**Robot vacuum and mop with LiDAR, with a dock that empties and refills it**

**Who and why**
- Households with hard floors, rugs and pets, who want daily cleaning without daily chores.
- The owner tends the dock, not the robot.

**Robot**
- Passes under furniture 115 mm above the floor and between chair legs 390 mm apart.
- At most 4 kg, to be carried in one hand.
- Drives at 0.25 m/s or more. Runs 3 hours in quiet mode and recharges within 8 hours.
- At least 3,500 Pa of suction.
- Holds 300 ml of dust and 200 ml of water.
- The main brush comes out for cleaning without tools.

**Dock**
- With the robot parked: at most 400 mm wide, 600 mm deep and 560 mm high.
- Holds 2 litres of clean water.
- 230 V, at most 1,000 W. Takes a stock two-core lead with an IEC 60320 C17 connector.
- Robot and dock together at most 10 kg.

**Use and safety**
- Indoors, among dust, hair and spilt water; one run a day.
- IEC 60335-1 and 60335-2-2.
- Packed, it stands carrier shocks of 40 g.

**Business**
- 60,000 sets a year.
- Shop price €399, factory cost at most €150 a set.
- Consumables cost a home at most €15 a year.

**Who makes it**
- We are an appliance maker with moulding, sheet metal and assembly shops. Regional suppliers offer machining, casting, forging, extrusion, blow moulding, thermoforming, stamping, springs, rubber, die cutting, sintering, motors and electronics.

**Design reasoning**

**Where everything goes in a 350 mm disc**

The robot must clean, store dust and water, and turn on the spot between chair legs. I make the body 350 mm across and put the wheel axle under its centre. The roller lies 15 mm ahead of the axle, the caster, battery and main board further forward. The dust bin, blower and water tank fill the tail, with the mop beneath them. The deck is 75 mm high and the LiDAR cap ends at 102 mm, which leaves 13 mm under the lowest furniture.

The bin's sump measures about 156 × 40 × 58 mm inside, or 0.35 litres after the lid's finger wells. The bin lifts out under the rear lid, and its filter tray lies over the blower, so the air needs no duct between them. The water tank has about 56 cm² of free floor and a level sensor 47 mm up: some 0.26 litres.

For suction I buy a blower with a 64 mm impeller at 22,000 rpm. Its tip runs at 74 m/s, and 0.6 × 1.2 × 74² gives about 3,900 Pa, in line with its 4,000 Pa rating. Eight cells hold 14.4 V × 5.2 Ah = 75 Wh. Over 3 hours that allows 25 W for everything. At working load the roller, brushes and wheels take 14 W at their motors' shafts, and LiDAR, camera and pump 4 W, so quiet mode must slow the roller and run the 35 W blower well below full power.

For mopping I weigh two driven discs against a fixed pad. The discs need two more motors and gearboxes where the tank and bin are, and the cost target speaks against them. The fixed pad is 1 mm thicker than its room, so it bears on the floor.

**Wheels that must also climb the dock**

The steepest slope is the dock's lead-in, at 18 degrees. A 3.6 kg robot needs 3.6 × 9.81 × sin 18° = 10.9 N there, or 0.19 N m at each 70 mm wheel. A direct-drive motor would fit inside the 62 mm rim, but its magnets and three-phase driver cost more than a brushed motor with moulded gears. I take a 6 W, 5,000 rpm motor, which gives 11.5 N mm. Three spur stages of 54.8 to 1, at 70 % efficiency, make that 0.44 N m. At a working speed of 80 rpm the robot drives at 0.29 m/s.

The gear case is itself the swing arm, pivoted on the motor's axis. It lets the wheel drop 30 mm. A spring of about 19 N at 33 mm presses the wheel down with 19 × 33 / 65 = 9.65 N. When the mop's rim lifts the tail at the ramp's lip, those two 9.65 N are all that loads the tyres. As the robot backs up, the drive's push acts 29 mm below the arm's pivot and takes 5.5 × 29 / 65 = 2.45 N off each. The tyres then need a friction of at least 10.9 / 14.4 = 0.76, and more for the mop's drag, so they have lugs and the ramp has grooves down its lead-in.

The roller has a 12 W brushed motor at 9,000 rpm and gears of 7.1 to 1. That gives about 0.077 N m at 85 % efficiency, against the 0.06 I allow for rugs. It runs on two 6800 ball bearings in a frame that floats by 6.5 degrees. Each side brush has a 2 W motor and 44 to 1: about 0.06 N m at 60 %, against 0.03. Acetal and nylon gears alternate in the wheel and roller trains, and all the gears are greased.

**A dock that swallows only the tail**

A garage over the whole robot would be about 380 mm wide and would fit the limit. But its roof would cover the start button, and it needs larger moulds. I let the robot back in by its tail, so the dock is 320 mm wide. It stands on the dock's ramp, so its own weight keeps the dock from sliding away. The ramp slopes 6 degrees, which pulls the robot outward with 3.7 N; two pairs of magnets and the gears' friction must hold it, also against the contacts and the port's seal; that sum is still to be done.

Two infrared beams crossing in a 5 mm slit lead it in. A pointed horn then centres the tail from up to 8 mm off, before the water nozzle reaches its valve. Sprung bronze leaves charge the battery.

**Dust up, air down, water apart**

A dust bag is the simple store. At six bags a year and €3 each it takes €18, over the consumables limit. I use a cyclone in a clear canister instead, followed by foam and a pleated filter.

The 950 W suction motor is 102 mm tall. Above the canister it would bring the 504 mm dock to over 600 mm, past the limit. It hangs in the base instead, and the air returns to it through a bridge in the lid and a 40 mm pipe. It blows out through slots in the deck, under a foam ring. The dust hose bends three times at a radius of 31 mm, so I buy a wire-reinforced stretch hose.

The water tank stands on its own pedestal at the rear corner. About 99 × 97 × 263 mm up to its fill mark gives 2.5 litres. In the base a partition keeps pump and tubes away from the mains, and the wet side has drain holes. The motor draws 950 W and the 30 W supply about 35 W, which makes 985 W. A reed switch stops the suction motor while the lid is open.

**What 60,000 sets ask of the shapes**

At this volume injection moulds pay, and they let one piece carry bosses, snap arms and bearing seats. Walls are mostly 2 mm in the robot and 3 mm in the dock's shell, with rounded inside corners. Draft is 0.6 degrees; the tall dock has 0.55, which narrows it by 4.7 mm a side from foot to top. Most housings are ABS. The dock's shell is flame-retardant ABS, and the chassis round the battery flame-retardant PC-ABS. Flat seals, the emptying flap and panes are cut from sheet on cheap rule dies; the inlet flap is extruded. Contacts are stamped. LiDAR, camera, blower, pumps, battery and motors are bought.

**Putting it together and taking it apart**

The dock's base takes port, contacts, suction unit and canister well first, then hose, floor, pedestal and tower. Canister, lid and tank come last. The leads to motor and reed switch and the pump's tube have slack, so they are connected before the covers close.

On the chassis go caster, wheel arms and housings; the wheel springs are hooked on last through slots from above. Brush drives, blower, tank, duct, roller frame, bumper, camera and board follow, then the upper shell. Battery, bottom cover, roller, mop and bin close the job. The battery's lead is long enough to let the pack out before it is unplugged.

**Check against the brief**

- Height and width of the robot: met, 102 mm and 351 mm.
- Robot under 4 kg, set under 10 kg: estimated at 3.6 and 8.6 kg; to be weighed.
- Speed: met by calculation, 0.29 m/s.
- Run time: not shown; the 25 W budget must be worked out with the motors' losses, then tested. Recharge: 5.2 Ah at 1 A plus the taper, about 6 hours; to be tested.
- Suction: the blower is rated at 4,000 Pa; what the seals leave of it at the suction mouth is to be tested.
- Dust and water on board: met, 0.35 and 0.26 litres.
- Main brush without tools: met; its guard is held by four snap arms.
- Rugs: open. The damp pad can't lift off them, so the mop needs a lifter.
- Hair, spilt water and one run a day: to be tested; the brushed motors' makers must confirm 1,100 hours a year.
- Parked size: met, 354 mm wide over the bristles, 533 mm deep over the mains inlet and 504 mm high. That leaves 67 mm for the plug.
- Dock water: met, 2.5 litres.
- Mains: 985 W at 230 V by the ratings, but without the motor's tolerance, so its order must cap it at 965 W. A C18 inlet takes the C17 lead.
- IEC 60335 and the 40 g shock: to be tested; the packing isn't in the model yet.
- Factory cost: not costed, which must be done before release. Brushed motors, moulded gears, the fixed pad and die-cut seals serve it.
- Consumables: not costed; filters, pads and brushes have yet to be priced. The bagless canister serves it.

Weak spots, still open:

- Below its riser's mouth the canister holds only 0.53 litres, one and a half full bins. At a full bin a day that is a daily chore, so the cup must grow; the 56 mm of height left would add 0.4 litres.
- The skirt is 15 mm above the floor, so a 20 mm sill stops the robot.
- With a full tank, grip at the ramp's lip is narrow and has to be tested, and the robot must back on without stopping. Stronger wheel springs must be worked out first.
- The side brush hubs skid briefly over the ramp's knee, and changing a side brush takes a screwdriver.
- With its inlet blocked, the bin's emptying flap sees nearly the full 4,000 Pa and might be drawn in; its port must get a rib to back it, and that needs a test.
- Left and right leads share plug types, so the line must check them.

design.py (build123d, millimetres) builds the pieces and their assembly, and ends with product, the parts list, where each made piece names the folder of its shop programs. Its other words: bodies: what moves as one, the first standing still; joins: how the copies of a body hold; joints: a tree, each at 0 in the pose drawn; stops: copies that meet at the end of a range; couples: gears, screws, belts and cables; followers: pushed along until they touch; springs: their two ends; cables: drawn only; order: each copy with the way it comes from, and how far; show: about six seconds of the product at work; bends: pressed aside as the other moves; yearly: how many are made in a year; spec: the ratings, loads, sizes and flows of such a product; drives: what moves each axis. Part 1 of 5:

FILE: design.py
"""Robot vacuum and mop with LiDAR, backed into its emptying and refilling dock.

The robot's pieces are drawn in the robot's frame: origin on the floor under its centre, nose to -y, its left side to +x.
Gear cases and gears are drawn with their shafts along z and the power running along +x.
"""
import math
from functools import cache

from build123d import *


# ---- Mouldings and fasteners
WALL = 2
DRAFT = 0.6
PLAY = 0.2
SHUT_OFF = 3.5  # the lean of an edge along which cavity and core shut on each other
INSIDE_R, DOCK_INSIDE_R, THIN_INSIDE_R, ROOT_R = 1, 1.5, 0.8, 0.6  # inside corners: half of the usual wall, of the dock's and of a thin one; at a rib's root
SCREW_PILOT, SCREW_CLEAR, SCREW_BOSS, SCREW_LONG = 2.3, 3.2, 6, 9.5  # ST2.9 thread-forming
SMALL_PILOT, SMALL_CLEAR, SMALL_BOSS, SMALL_LONG = 1.7, 2.5, 4.8, 6.5  # ST2.2 thread-forming
MOTOR_SCREW, MOTOR_CLEAR, MOTOR_SEAT, MOTOR_HEAD = 2.5, 2.8, 1.5, 5.4  # M2.5; the wall under its head, and its counterbore
PIN_D, PIN_LONG, BRUSH_PIN_LONG = 2, 16, 14  # ISO 2338 gear pins; pins and teeth get a plastic-safe PAO grease before each case is closed
GRIP, PIN_GRIP, PINION_GRIP, BUSH_GRIP, BEARING_GRIP, GLUE = 0.04, 0.03, 0.06, 0.11, 0.15, 0.12  # interference of pressed parts, play of glued ones
GATE_RING, GATE_SCAR = (1.7, 3.6), 0.5  # groove in a thrust face, for the scar of a gear's gate
MAGNET_D, MAGNET_H = 6, 3
CATCH_T, CATCH_W, BARB, TUBE_BARB = 1.4, 10, 0.6, 0.2
KNURLED_PIN, KNURL_Z = (3, 18), (15.3, 17.6)

# ---- Robot's outside
BODY_R = 175
SKIRT_Z, STRIP_Z, SHOULDER_Z, RIM_Z = 15, 21, 73.5, 78
RIM_R, LIP_R = 171.5, 169
DECK_Z, DECK_R = 75, 165.5
LID_R, LID_EDGE_Z, LID_CROWN_Z, LID_SEAM_Y = 163.5, 79.5, 81, -40
TURRET = (0, -52)
TURRET_R, TURRET_Z, CAP_Z, COLLAR_Z, DISH_R, POST_R = 39.5, 102, 92, 83, 51, 37
POST_ANGLES = (-90, 30, 150)
LIDAR_EAR_R, LIDAR_Z, HEAD_R, LIDAR_MOTOR, BELT_Z, PULLEY_R = 44, 62, 33, (-54, 0), 68, 5.5
WINDOW_W, WINDOW_H, WINDOW_Z, WINDOW_CORNER = 120, 32, 45.5, 5
WINDOW_GATE, WINDOW_GATE_Y = (54, WINDOW_Z), 161.5
FRAME_W, FRAME_H, PANE_W, PANE_H, PANE_Y = 70, 28, 56, 22, -171
BUTTON, BUTTON_W, BUTTON_L = (0, -134), 24, 20
BUTTON_TRAVEL, BUTTON_GAP, BUTTON_STEM, BUTTON_TIP, BUTTON_SPRING_Z = 1.2, 0.4, 4, (3.6, 3), (68, 77.9)
TACT_SIZE, TACT_PADS, TACT_H, TACT_TRAVEL, PLUNGER_D = (6.6, 6, 3.4), (4, 2.25), 4.3, 0.3, 3.3  # B3S tactile switch
VENT_Y, VENT_Z, VENT_PITCH, VENT_ROWS = (66, 96), 34, 3.6, 8
STRIP_END, BAND_START = 9, 12  # degrees from the bumper's seam
BUMPER_TRAVEL, BUMPER_GAP = 4, 4.5

# ---- Chassis
BELLY_Z, FLOOR_Z, CHASSIS_R, CHASSIS_SPRUE = 11, 13, 168, (0, 26)
BOSS_Z, TOWER_Z = 21.5, 63
TOWERS = [(154.5, 6), (-154.5, 6), (83, -90), (-83, -90), (113, 109), (-141, 66)]
PACK, PACK_Y = (134, 37, 37), -90.5  # 4S2P of 18650 cells
PACK_ROOF_Z, PACK_LEAD = 53, (36, -82)
COVER_SCREWS = [(36, -118), (-36, -118), (87, -75), (-87, -75)]
COVER_EDGE_Y = -46
GUIDE, GUIDE_D = (156, -28), 6
STRIP_SCREW_R, STRIP_SCREW_ANGLES = 171, (-162, -112, -68, -18)
SPRING_X, SPRING_Z, SPRING_Y, SPRING_D = 28, 24.5, (-168, -150), 6
CLIFFS = [(47, -148, 0), (-47, -148, 0), (151, 50, 90), (-151, 50, 90)]
CLIFF = (16, 8, 12)
WALL_SENSOR, WALL_SENSOR_SIZE = (165, -3), (7, 10, 46)
CAMERA_SIZE, CAMERA_Y, CAMERA_POST, CAMERA_Z = (68, 11, 24), -157, (29, -140), 33.5
BOARD_Z, BOARD_T, BOARD_HOLE = 57, 1.6, 2.7
BOARD_HALF = [(50, -149), (84, -139), (84, -102), (76.5, -98), (76.5, -72), (46.5, -72), (44, -92)]
BOARD_SCREWS = [(46, -132), (-46, -132), (55, -95), (-55, -95)]
SOCKETS = {"battery": (30, -97), "lidar": (-15, -97), "camera": (18, -142), "roller": (54.6, -77), "fan": (68.5, -77), "rear": (62, -86.5), "pump": (-54, -77.5), "power switch": (-66, -77.5),
           "left wheel": (78, -112), "right wheel": (-78, -112), "left brush": (66, -123), "right brush": (-66, -123), "left sensors": (67, -108), "right sensors": (-67, -108)}
FINGER_X, SWITCH_Y = 70, -134
SWITCH_SIZE, SWITCH_PITCH, SWITCH_HINGE, SWITCH_LEVER = (12.8, 6.5, 5.8), 6.5, (-5.4, 5.3), 10.8
SWITCH_TABS = (-5.08, 0, 5.08)
SWITCH_LIFT, SWITCH_PRESSED = 12.5, 3  # the lever's slope, free and pressed
SPEAKER, SPEAKER_D = (116, 55), 20
POWER_SWITCH, POWER_SWITCH_SIZE = (-76, -24), (14, 8, 9)
LID_MAGNETS, LID_PADS, LID_NOTCH = [(112, 60), (-112, 60)], [(60, 100), (60, 12), (-60, 12)], ((0, LID_R + 9), 44)
PANEL_SCREWS = [(100, -100), (-100, -100), (28, -112), (-28, -112)]

# ---- Wheels
WHEEL_D, WHEEL_W, TRACK, RIM_D, TREADS = 70, 20, 235, 62, 24
SHIFT, BACKLASH = 0.3, 0.18  # profile shift and backlash, in modules
WHEEL_TRAIN = [(0.6, 12, 50), (0.7, 14, 52), (0.8, 13, 46)]  # module, pinion, wheel: 54.8 to 1
FIRST_GEAR_Z, SECOND_GEAR_Z, AXLE_GEAR_Z, ROLLER_GEAR_Z = (2.2, 6.4, 12.2), (2.2, 8, 12.2), (2.2, 7.4), (2.2, 7, 10.8)  # faces of the rings of teeth
ARM_X, ARM_RISE, ARM_DROP, ARM_DEEP = 129, 5, 27, 12.4
ARM_RADII = (13.5, 18.1, 21.4, 21.7)
ARM_EARS = [(7, 17.6), (7, -17.6), (88.4, 0)]
JOURNAL_D, TRUNNION_D, AXLE_D, AXLE_SEAT_D = 28, 6, 6, 5
BUSH = (6, 10, 10)
HORN, HORN_TOP, HORN_WEB, HOOK_R, HOOK_D, HOOK_Y = (3, 7), 40, 10, 33, 5, 30
WHEEL_SPRING_D, WHEEL_SPRING_X, SPRING_SLOT = 7, 136.5, (8, -68, 35)  # the slot in the housing: width, from, to
DROP_SWITCH_Z = 56
STOP_X, STOP_Z, STOP_GUSSET, STOP_RIB = (ARM_X - 1.8, ARM_X + 3), 58, 50, (1.4, 3)  # the arm's lower stop; its gusset's length; its cross rib: thickness, height
HOOD, HOOD_Z = (102, 148, -83, 39), 72.6
HOOD_FEET = [(96.5, 28), (153.5, 25), (133, -88.5)]
WHEEL_MOTOR, BRUSH_MOTOR, ROLLER_MOTOR = (24.4, 31, 7.5, 8.5), (24.4, 18.4, 6.4, 8.5), (27.7, 37.8, 10.6, 8)  # can, length, shaft, screws
MOTOR_SHAFT, MOTOR_FLAT, MOTOR_BOSS = 2, 0.5, 6.4  # all three are ordered with this boss and a D-cut shaft, 1.5 over its flat
CASTER_Y, CASTER_TRAIL, CASTER_D, CASTER_W, CASTER_WELL_R = -135, 8, 20, 12, 21.5
CASTER_ROOF_Z, STEM_D, STEM_Z = 29, 4, (21, 42.3)

# ---- Brushes
SIDE_BRUSH, BRUSH_R, BRUSH_ARM_R = (105, -105), 72, 30
BRUSH_ANGLES, FERRULE = {1: -90, -1: -81}, (6, 7.6)
BRUSH_TRAIN = [(0.5, 12, 40), (0.5, 11, 40), (0.5, 11, 40)]  # 44 to 1
BRUSH_HEADING, BRUSH_Z, BRUSH_LEVEL, BRUSH_FACE = 36, 19, 3.4, 3
BRUSH_CASE_R, BRUSH_EARS = 13.2, [(19, 16.5), (19, -16.5), (55, 0)]
BRUSH_BUSH, BRUSH_SQUARE, HUB_D = (8, 12, 8), 5.4, 24
ROLLER_Y, ROLLER_Z, ROLLER_D, ROLLER_X, FINS, FIN_TWIST = -15, 19, 40, (-76, 70), 4, 30  # the fins bend 1 mm on the floor
CORE_D, SLEEVE_D, SQUARE, BEARING = 23, 26.4, 5, (10, 19, 5)  # bearing 6800
ROLLER_TRAIN, ROLLER_SLOPE = [(0.8, 13, 46), (0.8, 13, 26)], 31  # 7.1 to 1
ROLLER_CASE_DEEP, ROLLER_CASE_RADII = 11, (14, 21.5, 13.5)
ROLLER_EARS, ROLLER_MOUNTS = [(5, 18.2), (5, -18.2), (48, 12.4)], [(18.5, 15), (18.5, -15)]
CHAMBER_R, CHAMBER_X, CHAMBER_Z, END_BLOCK = 21.5, (-85, 75), 5, 18
FRAME_PIVOT, FRAME_ARM_X, FRAME_FLOAT, FRAME_PIN_D = (-70, 17), 73, 6.5, 5
MOUTH, MOUTH_Z = (-30, 30, 3, 15), 38
GUARD_CATCHES, LEDGE, GUARD_Y = (-52, 52), 1.2, -43
GUARD_LIP, GUARD_SLOPE = (68, 11), 30  # half width and length of the ramp that lifts the roller over a sill
SQUEEGEE_Y, SQUEEGEE_T, BELLOWS_FOLD, BELLOWS_GRIP = (0.5, 5.5, 9), 0.9, (0.6, 4.7), 0.2

# ---- Dust and water in the robot
BIN_X, BIN_Y, BIN_Z, BIN_WALL = 80, (0, 22, 66, 126), (14, 48, 53, 73.6), 1.8
BIN_LID_Z, BIN_LEDGE_Z, BIN_EAR, BIN_CATCHES = 75, 65, (22, 3.4), [((BIN_X, 20), 0), ((-BIN_X, 20), 180), ((28, BIN_Y[3]), 90)]  # place on the wall, way out
FILTER_X, FILTER_Z, FILTER_RIBS = -24, (57, 69), (85, 106)
FLAP_LEG, FLAP_T, FLAP_LAP = 6, 0.7, 2
FAN, FAN_R, FAN_Z, FAN_INLET, FAN_OUTLET_X = (60, 105), 36, (17, 45), 28, 106
FAN_EARS, FAN_EAR_R = (12, 100, 225), 41.5
IMPELLER_D, FAN_GUARD_ANGLES, FAN_GUARD_W = 64, (0, 60, 120), 1.6
FOAM = (108, 124, 70, 94)
PORT_W, PORT_H, PORT_Z, BIN_PORT = 40, 20, 28, (32, 13)
HOME_MAGNETS, HOME_Y, HOME_GAP = [(17, 50), (-17, 50)], 173.9, 0.6  # hold the robot on its ramp
PLATE_X, PLATE_Z, DUCT_SCREW, DUCT_END_Y = 68, 56, (29, 158), 67.6
GUIDE_SOCKET, GUIDE_SOCKET_SIZE, GUIDE_SOCKET_Y = (54, 38), (20, 13), 142.6  # takes the dock's guide horn
CONTACT_X, CONTACT_Y, CONTACT_Z, CONTACT_W, CONTACT_T, CONTACT_SCREW_Z = 36, 171, (25, 50), 12, 0.5, 45
VALVE, VALVE_D, VALVE_Y, RECEIVER_Z, RECEIVER_D = (-51, 44), 10, 166.3, 48, 8
TANK = [(-27, 70), (-27, 151), (-60, 151), (-102, 124), (-126, 96), (-126, 70)]
TANK_Z, TANK_OUTLET, TANK_SCREWS = (13, 70), (-111, 20), [(-45, 130), (-100, 90)]
OVERFLOW, OVERFLOW_D, OVERFLOW_Z = (-45, 100), (5.6, 9), (9, 66)  # standpipe: bore and outside, lower and upper end
LEVEL_SENSOR, LEVEL_SENSOR_SIZE = (83, 62), (16, 10, 3)
PUMP, PUMP_SIZE, NIPPLE = (-91.5, 49), (16, 28, 22), (-128, 56)
MOP_Y, MOP_R, MOP_Z, PAD_T, MOP_CATCH, MOP_LEDGE_Z, MOP_PEG = 48, 160, 3, 4, (131, 80), 17, (0, 150)  # the pad is 1 mm thicker than its room, and so takes weight off the wheels' stops
MOP_RIM_Z, MOP_RIM_LAND, MOP_RIM_SLOPE = (1.5, 7.5), 1.2, 32
MOP_CORNER = 25  # the rim passes inside the rear cliff sensors, which look down beside it
CHANNEL_X, CHANNEL_W, CHANNEL_Z, CHANNEL_COVER_T, DRIP_D, DRIP_SPIGOT_D = 130, 5.4, 8.5, 2, 1, 4

# ---- Dock
RAMP_SLOPE, RAMP_Z, RAMP_NOSE, RAMP_CORNER, RAMP_KNEE = 6, 29, -182, 66, -148
RAMP_EDGE_Z = 2.4  # the nose runs out low enough for the mop's rim and the caster; its rounded edge is a bevel
DOCK_X, DOCK_FRONT, DOCK_SEAM, DOCK_REAR, NOTCH_X = 160, 84, 245, 348, 48
FRONT_CORNER, REAR_CORNER, DOCK_WALL, FOOT_Z = 46, 18, 3, 1.5
DOCK_DRAFT = 0.55  # the tower narrows by 4.7 a side
LEG_Y, LEG_X, LEG_R, BAY_Y, BAY_Z, BASE_Z = 126, 147, 30, 184, 182, 186
TOWER_TOP, TOP_DECK_Z, DOCK_LID_Z = 491, 472, (492, 503)
TREAD_X, TREAD_Y, TREAD_PITCH, DOT_X = (96, 136), (-147, 42), 7, 86
TREAD_W, TREAD_DEEP, LEAD_IN_TREADS = 3, 0.7, (1.7, 5)  # on the lead-in: the first one's distance from the knee, and their number
CANISTER = (28, 157)
DOCK_WINDOW_X, DOCK_WINDOW_Z, DOCK_WINDOW_CORNER = (-38, 112), (248, 436), 14  # a flat pane that ends where the corner begins
GRILLE, GRILLE_PITCH, GRILLE_COUNT = (-1, 197), 6.5, (18, 6)
BAY_GRILLE, BAY_GRILLE_COUNT = (-7.5, 134), (14, 6)
FINGER_NOTCH = (54, 482, 498)
CUP_D, COLLAR_D, CUP_FOOT_D, CUP_Z, COLLAR_TOP_Z, RISER_Z = 110, 120, 70, (253, 281, 378), 420, 352
CUP_STEP_Z, CUP_STEP, FILL_MARK_Z = 302, 0.8, 412
CAP_STEPS = [(122, 446), (62, 462), (44, 472), (33, 479)]  # diameter, top
SHELF_Z, WELL_R, WELL_LEG_R, WELL_LUG_R, WELL_OPEN = 250, 65, 48, 74, 62
WELL_LEGS, WELL_LUGS = (0, 180), (0, 90, 180)
PEDESTAL_Z, WATER_Z, TANK_LEAN = 114, (147, 491), 0.55
WATER_TANK, WATER_SIZE, VALVE_X = (106.5, 294.7), (102, 100), 26

# ---- Inside the dock
SPIGOT_D, O_RING, O_RING_Z = 32.6, (5.6, 1.8), 6
HOSE_D, HOSE_BORE, HOSE_Y, HOSE_Z, HOSE_BEND, AIRWAY = 35, 32, 236, 204, 31, 28  # a stretch hose, whose folds close on the inside of a bend
DOCK_FAN, DOCK_FAN_D, DOCK_FAN_Z, HOUSING_Z = (-84, 280), 106, (68, 170), 60
HOUSING_R, HOUSING_LUGS, HOUSING_LUG_R, HOUSING_LUG, HOUSING_GUSSET, MOTOR_LEAD_D = 59, (45, 135, 270), 66, (15, 2.6), (1.8, 28), 18  # lug: width, thickness; gusset: thickness, height
PIPE_D, PIPE_WALL, GASKET_T, SQUEEZE, BIN_SQUEEZE = 40, 2, 3, 1.1, 0.8
HINGE, HINGE_X, LUG_W, KNUCKLE_W, LID_OPEN, LID_POST, LID_CATCH = (337.5, 497.5), (-138, 33), 5.2, 6, 100, (-2, 238), (-60, 105)
LUG_CORE = (2.2, 5.6)
LUG_GUSSET = (3.2, 18, 28)  # thickness, and how far it reaches ahead of the pin at its top and at its root
BULKHEAD_Y, DOCK_TOWERS, PEDESTAL_TOWERS = 92, [(-142, 182), (142, 182), (30, 282)], [(66, 328), (142, 262)]
PARTITION, PARTITION_T, PARTITION_Z, DRAINS = (218.2, -22, 262), 3.3, 112, [(-60, 200), (100, 215), (125, 280)]  # front wall's y, the step's x, the rear wall's y
DECK_VENT_R, DECK_VENT_W, DECK_VENTS, EXHAUST_FILTER_D = (30, 46), 5, 18, (47, 108)
WAY_X, REAR_SCREWS, REAR_SCREW_Z = (80, 120), (-120, 10), 195
SUPPLY, SUPPLY_SIZE, SUPPLY_PITCH, SUPPLY_Z = (-100, 256), (76.2, 50.8, 25), (69.9, 44.5), 12
DOCK_BOARD, DOCK_BOARD_SIZE, DOCK_BOARD_HOLES, DOCK_BOARD_REST = (-27, 318), (134, 50), [(-62, 0), (17, 0), (62, 0)], (63, 21)
DOCK_SOCKETS = {"inlet": (-48, 18), "supply mains": (-48, -15), "suction motor": (-29, -15), "supply 24 V": (57, 18), "pump": (57, -18), "contacts": (41, -18), "beacon": (41, 18), "reed switch": (27, 18)}
INLET, INLET_CUT, INLET_PINS = (-112, 30), (27.5, 32), [(-7, 3), (7, 3)]  # IEC 60320 C18: the dock is class II, with no metal to touch but the 24 V contacts
DOCK_PUMP, DOCK_PUMP_SIZE = (98, 310), (27, 56)
PORT_PLATE_Y, PORT_SCREWS, LEAF_Y, LEAF_Z = 189, [(62, 68), (-62, 68)], 178, 102
BEACON_X, BEACON_Z, BEACON_D = 4.4, 99, 5  # a left and a right beam
BEACON_HOOD_Y, BEACON_SLIT = 171, (5, 3.6)  # the beams cross in the slit, and overlap only along the dock's middle
HORN_W, HORN_T, HORN_RIB, HORN_NOSE = 19.5, 3.6, (2.6, 9), (2.4, 13)  # the guide horn; its nose: width at the tip, length
TONGUE, TONGUE_GAP, CLEAT_Z = (1.9, 40, 18), 3.1, (466, 484)  # the tank hangs its tongue in a cleat on the tower
SNAP_W, SNAP_LONG, SNAP_DEEP, SNAP_SLIT, RIM_GASKET = 16, 14, 0.75, 2, (2, 1.4)  # the canister's parts; gasket: free, squeezed
FINDER_R, FINDER_Z, SCREEN_R, CUP_FILTER_Z, FINE_FILTER = 39, 354, (29.3, 36.5), (383, 393), (108, 22)
LEAF_T, LEAF_W, LEAF_LEGS, LEAF_BENDS, LEAF_BEND_R, LEAF_HOLE = 0.3, 8, (10, 18.5, 4), (33, -65), 1.5, 4
DOCK_FEET = [(120, 165), (-120, 165), (135, 325), (-130, 325)]
RAMP_FEET, REED = [(84, -160), (-84, -160), (100, -10), (-100, -10)], (-100, 115)
REED_PLUG, REED_PLUG_SIZE = (-125, 200), (9, 7, 14)

# ---- Worked out
sin, cos, tan = (lambda a, f=f: f(math.radians(a)) for f in (math.sin, math.cos, math.tan))


def polar(radius, angle, centre=(0, 0)):
    return centre[0] + radius * cos(angle), centre[1] + radius * sin(angle)


def both_sides(*places):
    return [(side * x, y) for x, y in places for side in (1, -1)]


def shafts(train):
    """Where the shafts of a gear train stand along its line, from the motor on."""
    return [sum(m * (a + b) / 2 for m, a, b in train[:k]) for k in range(len(train) + 1)]


def ramp_z(y):
    return RAMP_Z + y * tan(RAMP_SLOPE)


def drawn_in(z):
    """How far the dock's walls have leaned in at that height."""
    return (z - FOOT_Z) * tan(DOCK_DRAFT)


SIDES = {"Left": 1, "Right": -1}
ARM_SHAFTS, BRUSH_SHAFTS, ROLLER_SHAFTS = shafts(WHEEL_TRAIN), shafts(BRUSH_TRAIN), shafts(ROLLER_TRAIN)
PIVOT = polar(-ARM_SHAFTS[-1], ARM_RISE, (0, WHEEL_D / 2))
ROLLER_MOTOR_AT = polar(-ROLLER_SHAFTS[-1], -ROLLER_SLOPE, (ROLLER_Y, ROLLER_Z))
BRUSH_TOP = 3 * BRUSH_LEVEL + 0.4
UNDER_DECK = DECK_Z - WALL
SWITCH_Z, BUMPER_SWITCH_X = BOARD_Z + BOARD_T, [side * FINGER_X + SWITCH_LEVER + SWITCH_HINGE[0] - 0.3 for side in (1, -1)]
LEVER_TOP = SWITCH_HINGE[1] + SWITCH_LEVER * sin(SWITCH_PRESSED) + 0.15
LEVER_RISE = DROP_SWITCH_Z + SWITCH_SIZE[2] - 1.3 - PIVOT[1]
DROP_SWITCH = (ARM_X - 9, PIVOT[0] + HORN[1] / cos(ARM_DROP) + LEVER_RISE * tan(ARM_DROP) + LEVER_TOP + 0.1)  # the horn presses its lever in the last 3 degrees of the drop
ROBOT = Pos(0, 0, RAMP_Z) * Rot(RAMP_SLOPE, 0, 0)
LEAD_IN_RISE = (ramp_z(RAMP_KNEE) - RAMP_EDGE_Z) / (RAMP_KNEE - RAMP_NOSE)
LEAD_IN = Pos(0, RAMP_KNEE, ramp_z(RAMP_KNEE)) * Rot(math.degrees(math.atan(LEAD_IN_RISE)), 0, 0)
TANK_PLACE = Pos(*WATER_TANK, PEDESTAL_Z) * Rot(0, -TANK_LEAN, 0)
ALONG_X = Plane.YZ  # sketches in y and z
ALONG_Y = Plane(origin=(0, 0, 0), x_dir=(1, 0, 0), z_dir=(0, -1, 0))  # sketches in x and z; heights are -y
DOCK_PORT_Z = (ROBOT * Pos(0, BODY_R, PORT_Z)).position.Z
NOZZLE = (ROBOT * Pos(VALVE[0], VALVE_Y - 8, VALVE[1])).position  # its tip, in the throat of the robot's valve
HOME = (ROBOT * Pos(HOME_MAGNETS[0][0], HOME_Y, HOME_MAGNETS[0][1])).position
HOME_POSTS = both_sides((HOME.X, HOME.Z))
GUIDE_HORN = (ROBOT * Pos(GUIDE_SOCKET[0], GUIDE_SOCKET_Y + 1, GUIDE_SOCKET[1] + 1.2)).position  # its tip
BEACONS = both_sides((BEACON_X, BEACON_Z))


def arm_place(side):
    return Plane(origin=(side * ARM_X, *PIVOT), x_dir=(0, cos(ARM_RISE), sin(ARM_RISE)), z_dir=(side, 0, 0)).location


def brush_place(side):
    heading = 90 - side * (90 - BRUSH_HEADING)
    return Pos(*polar(-BRUSH_SHAFTS[-1], heading, (side * SIDE_BRUSH[0], SIDE_BRUSH[1])), BRUSH_Z) * Rot(0, 0, heading)


def placed(place, points):
    return [tuple((place * Pos(*p)).position)[:2] for p in points]


ROLLER_CASE = Pos(CHAMBER_X[1], 0, 0) * ALONG_X.location
ROLLER_LINE = Pos(*ROLLER_MOTOR_AT) * Rot(0, 0, -ROLLER_SLOPE)


# ======== Sketches

def outline(corners, r=0, grow=0):
    """A polygon with rounded corners (a third number is that corner's own radius), moved outward by grow."""
    if sum(a[0] * b[1] - a[1] * b[0] for a, b in zip(corners, [*corners[1:], corners[0]])) < 0:
        corners = corners[::-1]
    ends, edges = [], []
    for before, corner, after in zip([corners[-1], *corners], corners, [*corners[1:], corners[0]]):
        p = Vector(*corner[:2])
        u, v = (p - Vector(*before[:2])).normalized(), (Vector(*after[:2]) - p).normalized()
        turn = math.atan2(u.cross(v).Z, u.dot(v))
        out = Vector(u.Y + v.Y, -u.X - v.X).normalized()
        p += out * (grow / math.cos(turn / 2))
        radius = corner[2] if len(corner) > 2 else r
        radius = max(radius + math.copysign(1, turn) * grow, 0.6) if radius else 0
        reach = radius * math.tan(abs(turn) / 2)
        ends.append((p - u * reach, p + v * reach))
        if radius:
            edges.append(Edge.make_three_point_arc(p - u * reach, p - out * math.copysign(radius / math.cos(turn / 2) - radius, turn), p + v * reach))
    edges += [Edge.make_line(a[1], b[0]) for a, b in zip(ends, [*ends[1:], ends[0]]) if (a[1] - b[0]).length > 1e-6]
    return facing_up(Face(Wire(edges)))


def facing_up(face):
    return face if face.normal_at().Z > 0 else -face


def rect(x0, x1, y0, y1, r=0, grow=0):
    return outline([(x0, y0), (x1, y0), (x1, y1), (x0, y1)], r, grow)


def centred(at, w, h, r=0, angle=0, grow=0):
    return Pos(*at) * Rot(0, 0, angle) * rect(-w / 2, w / 2, -h / 2, h / 2, r, grow)


def disc(at, d):
    return Pos(*at) * Face(Wire.make_circle(d / 2))


def discs(places, d):
    return [disc(at, d) for at in places]


def bar(a, b, w):
    """A rib's or slot's outline from a to b, with round ends."""
    return Pos(*a) * Rot(0, 0, math.degrees(math.atan2(b[1] - a[1], b[0] - a[0]))) * hull([0, math.dist(a, b)], [w / 2, w / 2])


def rib(a, b, w):
    """The same with square ends."""
    return centred(((a[0] + b[0]) / 2, (a[1] + b[1]) / 2), math.dist(a, b) + w, w, angle=math.degrees(math.atan2(b[1] - a[1], b[0] - a[0])))


def hull(xs, radii, grow=0):
    """The outline that wraps circles in a row along x."""
    rs = [r + grow for r in radii]
    angles = [math.degrees(math.acos((rs[k] - rs[k + 1]) / (xs[k + 1] - xs[k]))) for k in range(len(xs) - 1)]
    on = lambda k, a: polar(rs[k], a, (xs[k], 0))
    edges = [Edge.make_three_point_arc(on(0, angles[0]), on(0, 180), on(0, -angles[0])), Edge.make_three_point_arc(on(-1, angles[-1]), on(-1, 0), on(-1, -angles[-1]))]
    for side in (1, -1):
        edges += [Edge.make_line(on(k, side * a), on(k + 1, side * a)) for k, a in enumerate(angles)]
        edges += [Edge.make_three_point_arc(on(k + 1, side * a), on(k + 1, side * (a + b) / 2), on(k + 1, side * b)) for k, (a, b) in enumerate(zip(angles, angles[1:]))]
    return facing_up(Face(Wire(edges)))


def teeth(module, count, pinion):
    """A 20 degree involute gear. A pinion has a tooth at +x and is shifted out, a wheel has a gap at -x and is shifted in."""
    shift, pitch = SHIFT if pinion else -SHIFT, module * count / 2
    base, tip, root = pitch * cos(20), pitch + module * (0.95 + shift), pitch - module * (1.25 - shift)
    involute = lambda r: math.degrees(math.sqrt(max((r / base) ** 2 - 1, 0)) - math.acos(min(base / r, 1)))
    half = lambda r: math.degrees((math.pi / 2 + 2 * shift * tan(20) - BACKLASH / 2) / count) + involute(pitch) - involute(r)
    step, edges, flank = 360 / count, [], (root, (root + tip) / 2, tip)
    for k in range(count):
        a = k * step + (0 if pinion else 180 + step / 2)
        rising, falling = [polar(r, a - half(r)) for r in flank], [polar(r, a + half(r)) for r in flank[::-1]]
        edges += [Edge.make_three_point_arc(*rising), Edge.make_line(rising[2], falling[0]), Edge.make_three_point_arc(*falling), Edge.make_line(falling[2], polar(root, a + step - half(root)))]
    return facing_up(Face(Wire(edges)))


# ======== Features: each works on the part that is being built

def prism(sketch, z0, z1, draft=DRAFT, on=Plane.XY):
    """The sketch at z0, drawn out to z1 and narrowing on the way."""
    height = (0, 0, abs(z1 - z0))
    if draft and len(sketch.edges()) == 1:
        r = sketch.edges()[0].radius
        solid = Pos(sketch.center()) * Solid.make_cone(r, r - height[2] * tan(draft), height[2])
    else:
        solid = Solid.extrude_taper(sketch, height, draft) if draft else Solid.extrude(sketch, height)
    return on.location * Pos(0, 0, z0) * (solid if z1 > z0 else solid.mirror(Plane.XY))


def pad(sketches, z0, z1, draft=DRAFT, on=Plane.XY, mode=Mode.ADD):
    add([prism(s, z0, z1, draft, on) for s in (sketches if isinstance(sketches, list) else [sketches])], mode=mode)


def pocket(sketches, z0, z1, draft=DRAFT, on=Plane.XY):
    pad(sketches, z0, z1, draft, on, Mode.SUBTRACT)


def at_level(lines, z):
    return [edge for edge in lines if all(abs((edge @ t).Z - z) < 0.01 for t in (0, 0.5, 1))]


def round_corner(z, r=INSIDE_R, pick=None):
    """Rounds the corner where the last pad or pocket meets its floor at the height z."""
    fillet(list(filter(pick, at_level(edges(Select.LAST), z))), r)


def ridges(solid, sense=1):
    """The edges at which two faces of a solid meet in a sharp outside corner; with sense -1, in an inside one."""
    sides = {}
    for face in solid.faces():
        for edge in face.edges():
            sides.setdefault(edge, []).append((face.normal_at(edge @ 0.5), edge % 0.5))
    return [edge for edge, found in sides.items() if len(found) == 2 and sense * found[0][0].cross(found[1][0]).dot(found[0][1]) > sin(30)]


def rounded(room, mouth, r=INSIDE_R):
    """A hollow with all its corners rounded, but for those of its mouth at that height."""
    return room.fillet(r, [edge for edge in ridges(room) if not at_level([edge], mouth)])


def round_within(part, plan, z, r=ROOT_R):
    """Rounds the inside corners at the height z that lie within a plan."""
    fillet([edge for edge in at_level(ridges(part, -1), z) if plan.is_inside(tuple(edge @ 0.5)[:2])], r)


def round_roots(part, r=THIN_INSIDE_R):
    """Rounds the inside corners that the last feature has made."""
    new = edges(Select.LAST)
    fillet([edge for edge in ridges(part, -1) if edge in new], r)


def coved(sketch, z0, z1, r=INSIDE_R, draft=DRAFT):
    """A pad with a radius round its root."""
    size = sketch.bounding_box()
    floor = prism(rect(size.min.X, size.max.X, size.min.Y, size.max.Y, grow=2 * r), z0, 2 * z0 - z1, 0)
    both = floor.fuse(prism(sketch, z0, z1, draft))
    return both.fillet(r, at_level(ridges(both, -1), z0)).cut(floor)


def holes(places, d, z0, z1, on=Plane.XY):
    pocket(discs(places, d), z0, z1, 0, on)


def seats(places, d, z0, z1, on=Plane.XY):
    """Cored holes with draft from their mouth z0; d holds at half their depth."""
    pocket(discs(places, d + abs(z1 - z0) * tan(DRAFT)), z0, z1, on=on)


def fence(outer, inner, z0, z1, on=Plane.XY):
    """A wall between two outlines, both as at its root z0."""
    room = prism(inner, z0, 2 * z1 - z0, 0, on) if abs(z1 - z0) <= 3 else prism(facing_up(Face(inner.outer_wire().offset_2d(abs(z1 - z0) * tan(DRAFT), kind=Kind.INTERSECTION))), z1, z0, DRAFT, on)
    add(prism(outer, z0, z1, DRAFT, on).cut(room))


def spun(profile, at=(0, 0), start=0, arc=360, on=Plane.XY):
    return on.location * Pos(*at) * Rot(0, 0, start) * Solid.revolve(Plane.XZ * (profile if isinstance(profile, Face) else outline(profile)), arc, Axis.Z)


def turned(profile, at=(0, 0), start=0, arc=360, on=Plane.XY, mode=Mode.ADD):
    """A revolve of (r, z) or (r, z, fillet) corners."""
    add(spun(profile, at, start, arc, on), mode=mode)


def bosses(places, z0, z1, d=SCREW_BOSS, pilot=SCREW_PILOT, deep=SCREW_LONG, on=Plane.XY, root=0):
    """Screw bosses from their root z0, which may have a radius, to their face z1."""
    plans = discs(places, d + 2 * abs(z1 - z0) * tan(DRAFT))
    add([on.location * coved(plan, z0, z1, root) if root else prism(plan, z0, z1, on=on) for plan in plans])
    seats(places, pilot, z1, z1 - math.copysign(deep, z1 - z0), on)


def small_bosses(places, z0, z1, deep=SMALL_LONG, on=Plane.XY):
    bosses(places, z0, z1, SMALL_BOSS, SMALL_PILOT, deep, on)


def catch_place(at, angle, z0, z1):
    return Pos(*at, z0) * Rot(0, 0, angle) * Rot(0 if z1 > z0 else 180, 0, 0)


def catch_taper(long):
    """The width of a snap arm along its length. Its edges lean, as does the steel that shuts along them."""
    return prism(centred((0, 0), 12, CATCH_W, grow=WALL * tan(SHUT_OFF)), -WALL, long + 4, SHUT_OFF)


def catch_window(long):
    """How far the window under a barb reaches ahead of the arm."""
    return BARB + PLAY + (long + BARB) * tan(SHUT_OFF)


def catch(at, angle, z0, z1):
    """A snap arm from z0 whose barb hooks over z1 with a 45 degree face, so that a firm pull frees it; a window lies under the barb.

    at: the arm's inner face; the barb points along angle.
    """
    place, long, tip = catch_place(at, angle, z0, z1), abs(z1 - z0), BARB + PLAY
    lean = long * tan(DRAFT)
    side = outline([(-CATCH_T - 0.2 - lean, -0.5), (-lean, -0.5), (-lean, 0), (0, long - PLAY), (tip, long + BARB), (tip, long + BARB + 0.4), (-0.5, long + 3.4), (-CATCH_T + 0.1, long + 3.4)])
    add(place * prism(side, -CATCH_W / 2, CATCH_W / 2, 0, ALONG_Y).intersect(catch_taper(long)).solid())
    add(place * prism(rect(-lean, catch_window(long), -CATCH_W / 2, CATCH_W / 2), -WALL, 0, 0), mode=Mode.SUBTRACT)


def tube_spigot(at, d, z0, z1, on=Plane.XY):
    """A barbed spigot for 3 x 5 tube, from its root z0 to its tip z1."""
    r, back = d / 2, math.copysign(1, z0 - z1)
    turned([(0, z0), (r, z0), (r - 0.05, z1 + 3.4 * back), (r - 0.05 + TUBE_BARB, z1 + 3 * back), (r - 0.2, z1), (0, z1)], at, on=on)


# ======== Robot: shell, covers and bumper

def wall_r(z):
    return BODY_R - (z - SKIRT_Z) * tan(DRAFT)


def crown(drop, edge):
    """The section under the domed top, drop below it."""
    rim, rise = LID_R - drop, LID_CROWN_Z - LID_EDGE_Z
    top = Edge.make_three_point_arc((0, LID_CROWN_Z - drop), ((rim - edge) / 2, LID_CROWN_Z - drop - rise / 4), (rim - edge, LID_EDGE_Z - drop))
    corner = Edge.make_three_point_arc(top @ 1, polar(edge, 45, (rim - edge, LID_EDGE_Z - drop - edge)), (rim, LID_EDGE_Z - drop - edge))
    rest = [corner @ 1, Vector(rim + 0.05, DECK_Z), Vector(0, DECK_Z), top @ 0]
    return Face(Wire([top, corner, *(Edge.make_line(a, b) for a, b in zip(rest, rest[1:]))]))


def vent_slots():
    return [rect(*VENT_Y, VENT_Z + k * VENT_PITCH, VENT_Z + k * VENT_PITCH + 1.6) for k in range(VENT_ROWS)]


def bin_plan(grow=0):
    return outline([(-BIN_X, BIN_Y[0]), (BIN_X, BIN_Y[0]), (BIN_X, BIN_Y[3]), (FILTER_X, BIN_Y[3]), (FILTER_X, BIN_Y[2]), (-BIN_X, BIN_Y[2])], 5, grow)


def bin_ears(grow=0):
    wide, out = BIN_EAR
    return [centred(polar((out - 1) / 2, a, at), out + 1, wide, angle=a, grow=grow) for at, a in BIN_CATCHES]


LIDAR_EARS = [polar(LIDAR_EAR_R, a, TURRET) for a in (45, 135, 225, 315)]
FLOAT_STOP_Z = ROLLER_Z + CHAMBER_R + WALL + (ROLLER_Y - FRAME_PIVOT[0]) * sin(FRAME_FLOAT) - (ROLLER_Z - FRAME_PIVOT[1]) * (1 - cos(FRAME_FLOAT))
FLOAT_STOPS = both_sides((56, ROLLER_Y))


def rear_plate(grow=0, land=0):
    """Seen from behind. Its ends lean, so that the shell's mould shuts on a slope; an upright land at their foot takes the plate's gate."""
    foot = PLATE_X + (PLATE_Z - SKIRT_Z - land) * tan(SHUT_OFF)
    end = [(foot, SKIRT_Z), *([(foot, SKIRT_Z + land)] if land else []), (PLATE_X, PLATE_Z)]
    return outline(end + [(-x, z) for x, z in end[::-1]], grow=grow)


@cache
def make_upper_shell():
    top = wall_r(SHOULDER_Z)
    with BuildPart() as shell:
        turned([(BODY_R - WALL, SKIRT_Z), (BODY_R, SKIRT_Z), (top, SHOULDER_Z, 4), (RIM_R, RIM_Z, 1.5), (LIP_R, RIM_Z, 1), (DECK_R, DECK_Z), (DECK_R - 1, DECK_Z), (DECK_R - 1, UNDER_DECK),
                (DECK_R + 0.8, UNDER_DECK), (LIP_R + 0.8, RIM_Z - WALL), (RIM_R - 1, RIM_Z - WALL), (top - WALL, SHOULDER_Z - 0.7)], arc=180)
        turned([(BODY_R - 1, SKIRT_Z), (BODY_R + 0.4, SKIRT_Z), (BODY_R + 0.3, STRIP_Z + 1), (BODY_R - 1, STRIP_Z + 1)], start=BAND_START, arc=180 - 2 * BAND_START)
        pocket(outline([(-30, SKIRT_Z - 1), (1.2, SKIRT_Z - 1), (0.4, RIM_Z + 1), (-30, RIM_Z + 1)]), -BODY_R - 1, BODY_R + 1, 0, ALONG_X)
        pad(disc((0, 0), 2 * DECK_R), UNDER_DECK, DECK_Z, 0)
        turned([(DECK_R - 3, UNDER_DECK), (DECK_R - 1.8, UNDER_DECK, THIN_INSIDE_R), (DECK_R - 1.7, UNDER_DECK - 5), (DECK_R - 0.1, UNDER_DECK - 5), (DECK_R, UNDER_DECK), (DECK_R - 2, UNDER_DECK + 1)], start=215, arc=110)
        pocket(rear_plate(2 * PLAY), -150, -BODY_R - 1, 0, ALONG_Y)
        add(coved(bin_plan(2.4), UNDER_DECK, UNDER_DECK - 8, THIN_INSIDE_R))  # the bin's well
        pocket([bin_plan(0.7), *bin_ears(0.7)], UNDER_DECK - 8, DECK_Z)
        holes([TURRET], 2 * HEAD_R + 2, UNDER_DECK, DECK_Z)
        bosses(TOWERS, UNDER_DECK, TOWER_Z)
        bosses(LIDAR_EARS, UNDER_DECK, LIDAR_Z + WALL)
        pad([centred(at, 2.2, 14, 0.8) for at in FLOAT_STOPS], UNDER_DECK, FLOAT_STOP_Z)
        pad(discs(LID_MAGNETS, MAGNET_D + 3), UNDER_DECK, DECK_Z - MAGNET_H - 1.5)
        holes(LID_MAGNETS, MAGNET_D + GLUE, DECK_Z, DECK_Z - MAGNET_H)
        holes([polar(POST_R, a, TURRET) for a in POST_ANGLES] + PANEL_SCREWS, SMALL_CLEAR, UNDER_DECK, DECK_Z)
        holes(PANEL_SCREWS, SMALL_BOSS + 0.6, UNDER_DECK, DECK_Z)
        pad(discs(PANEL_SCREWS, SMALL_BOSS + 4), UNDER_DECK, UNDER_DECK - 1.6)
        holes(PANEL_SCREWS, SMALL_CLEAR, UNDER_DECK, UNDER_DECK - 1.6)
        pad(disc(BUTTON, SPRING_D + 4.2), UNDER_DECK, BUTTON_SPRING_Z[0] - 1.6)  # cup for the button's spring
        pocket(disc(BUTTON, SPRING_D + 0.8), DECK_Z, BUTTON_SPRING_Z[0])
        holes([BUTTON], BUTTON_STEM + PLAY, BUTTON_SPRING_Z[0] - 2, DECK_Z)
        pocket(centred(POWER_SWITCH, *POWER_SWITCH_SIZE[:2], 1, grow=PLAY / 2), UNDER_DECK, DECK_Z, 0)
        pocket(vent_slots(), -BODY_R, BODY_R, 0, ALONG_X)
    return shell.part


@cache
def make_top_panel():
    with BuildPart() as panel:
        turned(crown(0, 2.5))
        turned(crown(WALL, 0.8), mode=Mode.SUBTRACT)
        pocket(rect(-BODY_R, BODY_R, LID_SEAM_Y - 0.2, BODY_R), DECK_Z, TURRET_Z, 0)
        holes([TURRET], 2 * DISH_R - 2, DECK_Z, TURRET_Z)
        inner = TURRET_R + 0.4
        turned([(inner + 0.1, DECK_Z), (inner, COLLAR_Z), (inner + 2, COLLAR_Z, 0.8), (inner + 2.2, LID_EDGE_Z - 0.5), (DISH_R - 3.5, LID_EDGE_Z - 0.5), (DISH_R - 1.2, LID_CROWN_Z), (DISH_R, LID_CROWN_Z),
                (DISH_R, LID_CROWN_Z - 2.8), (DISH_R - 2.8, LID_EDGE_Z - 2.4), (inner + 2, LID_EDGE_Z - 2.4), (inner + 1.9, DECK_Z)], TURRET)  # dish and collar
        small_bosses(PANEL_SCREWS, LID_EDGE_Z - 0.8, UNDER_DECK, 5.6)
        pocket(centred(BUTTON, BUTTON_W, BUTTON_L, 8, grow=0.3), DECK_Z, TURRET_Z, 0)
    return panel.part


@cache
def make_lid():
    with BuildPart() as lid:
        turned(crown(0, 2.5))
        turned(crown(WALL, 0.8), mode=Mode.SUBTRACT)
        pocket(rect(-BODY_R, BODY_R, -BODY_R, LID_SEAM_Y + 0.2), DECK_Z, TURRET_Z, 0)
        holes([TURRET], 2 * DISH_R + 0.8, DECK_Z, TURRET_Z)
        pad(discs(LID_MAGNETS, MAGNET_D + 2.6), LID_EDGE_Z - 0.6, DECK_Z)
        holes(LID_MAGNETS, MAGNET_D + GLUE, DECK_Z, DECK_Z + MAGNET_H)
        pad([centred(at, 14, 1.2) for at in LID_PADS], LID_EDGE_Z, BIN_LID_Z + BIN_WALL)  # hold the bin down on its seals
        pocket(disc(*LID_NOTCH), DECK_Z, TURRET_Z, 0)  # for a finger
    return lid.part


@cache
def make_turret_cap():
    with BuildPart() as cap:
        turned([(0, TURRET_Z), (TURRET_R - 0.4, TURRET_Z - 0.8, 2), (TURRET_R, CAP_Z), (TURRET_R - 1.8, CAP_Z), (TURRET_R - 2.3, TURRET_Z - 2.7, 0.6), (0, TURRET_Z - WALL)])
        posts = [polar(POST_R - 0.2, a) for a in POST_ANGLES]
        pad(discs(posts, 4.9), TURRET_Z - 2, DECK_Z)
        seats([polar(POST_R, a) for a in POST_ANGLES], SMALL_PILOT, DECK_Z, DECK_Z + SMALL_LONG)
    return cap.part


BUTTON_TIP_Z = SWITCH_Z + TACT_H + BUTTON_GAP


@cache
def make_button():
    with BuildPart() as button:
        pad(centred((0, 0), BUTTON_W + 3, BUTTON_L + 3, 9.5), DECK_Z + BUTTON_TRAVEL, LID_EDGE_Z - 1.75, 1)  # rim, held under the panel
        pad(centred((0, 0), BUTTON_W, BUTTON_L, 8, grow=0.1), LID_EDGE_Z - 1.75, LID_EDGE_Z + 0.4, 1)
        fillet(button.faces().sort_by(Axis.Z)[-1].edges(), 0.6)
        pocket(centred((0, 0), BUTTON_W - 3, BUTTON_L - 3, 6.5), DECK_Z, BUTTON_SPRING_Z[1], 1)
        pad(disc((0, 0), BUTTON_STEM + 0.2), BUTTON_SPRING_Z[1], BUTTON_TIP_Z + BUTTON_TIP[1])
    return button.part


@cache
def make_button_tip():
    """Soft, so that the button's overtravel takes up what the pieces between it and the switch stray."""
    return flat(disc((0, 0), BUTTON_TIP[0]), BUTTON_TIP[1])


def window_plan(grow=0):
    return centred((0, WINDOW_Z), WINDOW_W, WINDOW_H, WINDOW_CORNER, grow=grow)


def barrel(inset, z0=SKIRT_Z, z1=SHOULDER_Z):
    """The round body, inset from its wall."""
    return spun([(0, z0), (wall_r(z0) - inset, z0), (wall_r(z1) - inset, z1), (0, z1)])


STRIP_SCREWS = [polar(STRIP_SCREW_R, a) for a in STRIP_SCREW_ANGLES]
FINGER_Y = SWITCH_Y - LEVER_TOP - BUMPER_TRAVEL

@cache
def make_bumper():
    top = wall_r(SHOULDER_Z)
    with BuildPart() as bumper:
        turned([(BODY_R - WALL, SKIRT_Z + PLAY), (BODY_R, SKIRT_Z + PLAY), (top, SHOULDER_Z, 4), (RIM_R, RIM_Z, 1.5), (LIP_R, RIM_Z + 0.3), (LIP_R, RIM_Z - 1.6), (RIM_R - 1, RIM_Z - WALL), (top - WALL, SHOULDER_Z - 0.7)], start=180, arc=180)
        pocket(rect(-BODY_R - 1, BODY_R + 1, -BUMPER_GAP + 0.5, 1), 0, TURRET_Z, 0)
        turned([(0, 0), (BODY_R + 1, 0), (BODY_R + 1, STRIP_Z), (0, STRIP_Z)], start=180 + STRIP_END, arc=180 - 2 * STRIP_END, mode=Mode.SUBTRACT)
        inside = [prism(window_plan(3.5), BODY_R, 150, 0, ALONG_Y).cut(barrel(3.6))]  # rebate for the window
        inside += [prism(centred((x, SWITCH_Z + SWITCH_SIZE[2] / 2), 7, 3, 1), 162, -FINGER_Y, on=ALONG_Y) for x in (FINGER_X, -FINGER_X)]  # fingers for the switches
        inside += [prism(disc((x, SPRING_Z), SPRING_D + 0.8), 172, -SPRING_Y[0], on=ALONG_Y) for x in (SPRING_X, -SPRING_X)]
        inside += [prism(disc((x, SPRING_Z), SPRING_D - 1.6), 169, -SPRING_Y[0] - 6, on=ALONG_Y) for x in (SPRING_X, -SPRING_X)]
        for x, y in STRIP_SCREWS:
            lug = outline([(x - math.copysign(2.5, x), y + 2.5, 1.5), (x + math.copysign(6, x), y + 2.5), (x + math.copysign(6, x), y - 22), (x - math.copysign(2.8, x), y - 22)])
            inside.append(prism(lug, STRIP_Z, STRIP_Z + 6.5, 0))
        add([piece.intersect(barrel(1)).solid() for piece in inside])
        add(prism(window_plan(), BODY_R, 150, 0, ALONG_Y).cut(barrel(WALL)), mode=Mode.SUBTRACT)
        pocket(window_plan(-2.5), BODY_R, 150, 0, ALONG_Y)
        seats(STRIP_SCREWS, SMALL_PILOT, STRIP_Z, STRIP_Z + 5.5)
    return bumper.part


@cache
def make_bumper_strip():
    under = SKIRT_Z + PLAY
    with BuildPart() as strip:
        turned([(BODY_R - 2.1, under), (BODY_R + 0.4, under), (BODY_R + 0.3, STRIP_Z, 0.6), (BODY_R - 1.9, STRIP_Z)], start=180 + STRIP_END + 0.2, arc=180 - 2 * STRIP_END - 0.4)
        pad(rect(-16, 16, -173.8, CASTER_Y - CASTER_WELL_R - WALL - BUMPER_TRAVEL, 2), under, under + WALL, 0)  # slides on the chassis, and takes a head-on knock to the caster's well
        for x, y in both_sides(GUIDE):
            pad(rect(*sorted((x, x * 1.097)), y - 9, y - 1), under, under + 3.2)
            pad(bar((x, y - BUMPER_TRAVEL), (x, y), GUIDE_D + 4.4), under, BOSS_Z - PLAY)
            pocket(centred((x, y - BUMPER_TRAVEL / 2), GUIDE_D + 0.5, GUIDE_D + BUMPER_TRAVEL + 0.1, 2, grow=0.07), BOSS_Z, under - 1)
        pad(discs(STRIP_SCREWS, 7), under, STRIP_Z)
        seats(STRIP_SCREWS, 4.8, under, STRIP_Z - WALL)
        holes(STRIP_SCREWS, SMALL_CLEAR, under, STRIP_Z)
    return strip.part


@cache
def make_sensor_window():
    with BuildPart() as window:
        add(prism(window_plan(-0.15), BODY_R + 1, 150, 0, ALONG_Y).intersect(barrel(0.1)).solid().cut(barrel(WALL)))
        pad(centred((0, WINDOW_Z), FRAME_W, PANE_H + 4, 4), -PANE_Y - 1.5, -PANE_Y + 2.6, 0, ALONG_Y)
        add(barrel(0.1), mode=Mode.INTERSECT)
        add(prism(centred((0, WINDOW_Z), FRAME_W, FRAME_H, 5), BODY_R + 1, 150, 0, ALONG_Y).cut(barrel(0.7)), mode=Mode.SUBTRACT)
        pad(disc(WINDOW_GATE, 3.2), math.sqrt((wall_r(WINDOW_Z) - 1) ** 2 - WINDOW_GATE[0] ** 2), WINDOW_GATE_Y, 3, ALONG_Y)  # stub of the sprue, on its back and clear of the bumper
        pocket(centred((0, WINDOW_Z), PANE_W, PANE_H, 3, grow=0.15), BODY_R, -PANE_Y, on=ALONG_Y)
        pocket(centred((0, WINDOW_Z), PANE_W, PANE_H, 3, grow=-1.5), BODY_R, 150, 0, ALONG_Y)
    return window.part


@cache
def make_sensor_pane():
    with BuildPart() as pane:
        pad(centred((0, 0), PANE_W, PANE_H, 3), 0, 1, 0)
    return pane.part


# ======== Robot: chassis and bottom cover

def hood_plan(side, grow=0):
    return rect(*sorted((side * HOOD[0], side * HOOD[1])), *HOOD[2:], 4, grow)


def pack_plan(grow=0):
    return centred((0, PACK_Y), PACK[0] + 2, PACK[1] + 1.6, 1.5, grow=grow)


def hoop(grow=0):
    """The saddle over a pivot of the roller frame, seen from the side."""
    y, z = FRAME_PIVOT
    r = FRAME_PIN_D / 2 + 0.15
    return outline([(y - r - 0.1, BELLY_Z - 3), (y + r + 0.1, BELLY_Z - 3), (y + r, z + r, r - 0.1), (y - r, z + r, r - 0.1)], grow=grow)


def behind_saddle_mouth(side, wide, z1, beyond):
    """The room outward of a saddle's leaning mouth."""
    x = lambda z: side * (HOOP_X[0] + (z - FLOOR_Z) * tan(SHUT_OFF))
    far, y = side * (HOOP_X[1] + beyond), FRAME_PIVOT[0]
    return prism(outline([(x(BELLY_Z), BELLY_Z), (far, BELLY_Z), (far, z1), (x(z1), z1)]), -y - wide / 2, -y + wide / 2, 0, ALONG_Y)


HOOP_X = (FRAME_ARM_X + 2, FRAME_ARM_X + 8)
ROLLER_OPENING = [(-96, -67.5), (-HOOP_X[0], -67.5), (-HOOP_X[0], -77), (-70.4, -77), (-70.4, -68.5), (70.4, -68.5), (70.4, -77), (HOOP_X[0], -77), (HOOP_X[0], -67.5), (92, -67.5), (92, 20), (-96, 20)]
BRUSH_SCREWS = [at for side in (1, -1) for at in placed(brush_place(side), BRUSH_EARS)]
FAN_SCREWS = [polar(FAN_EAR_R, a, FAN) for a in FAN_EARS]
BOARD_TOWERS = BOARD_SCREWS[:2]
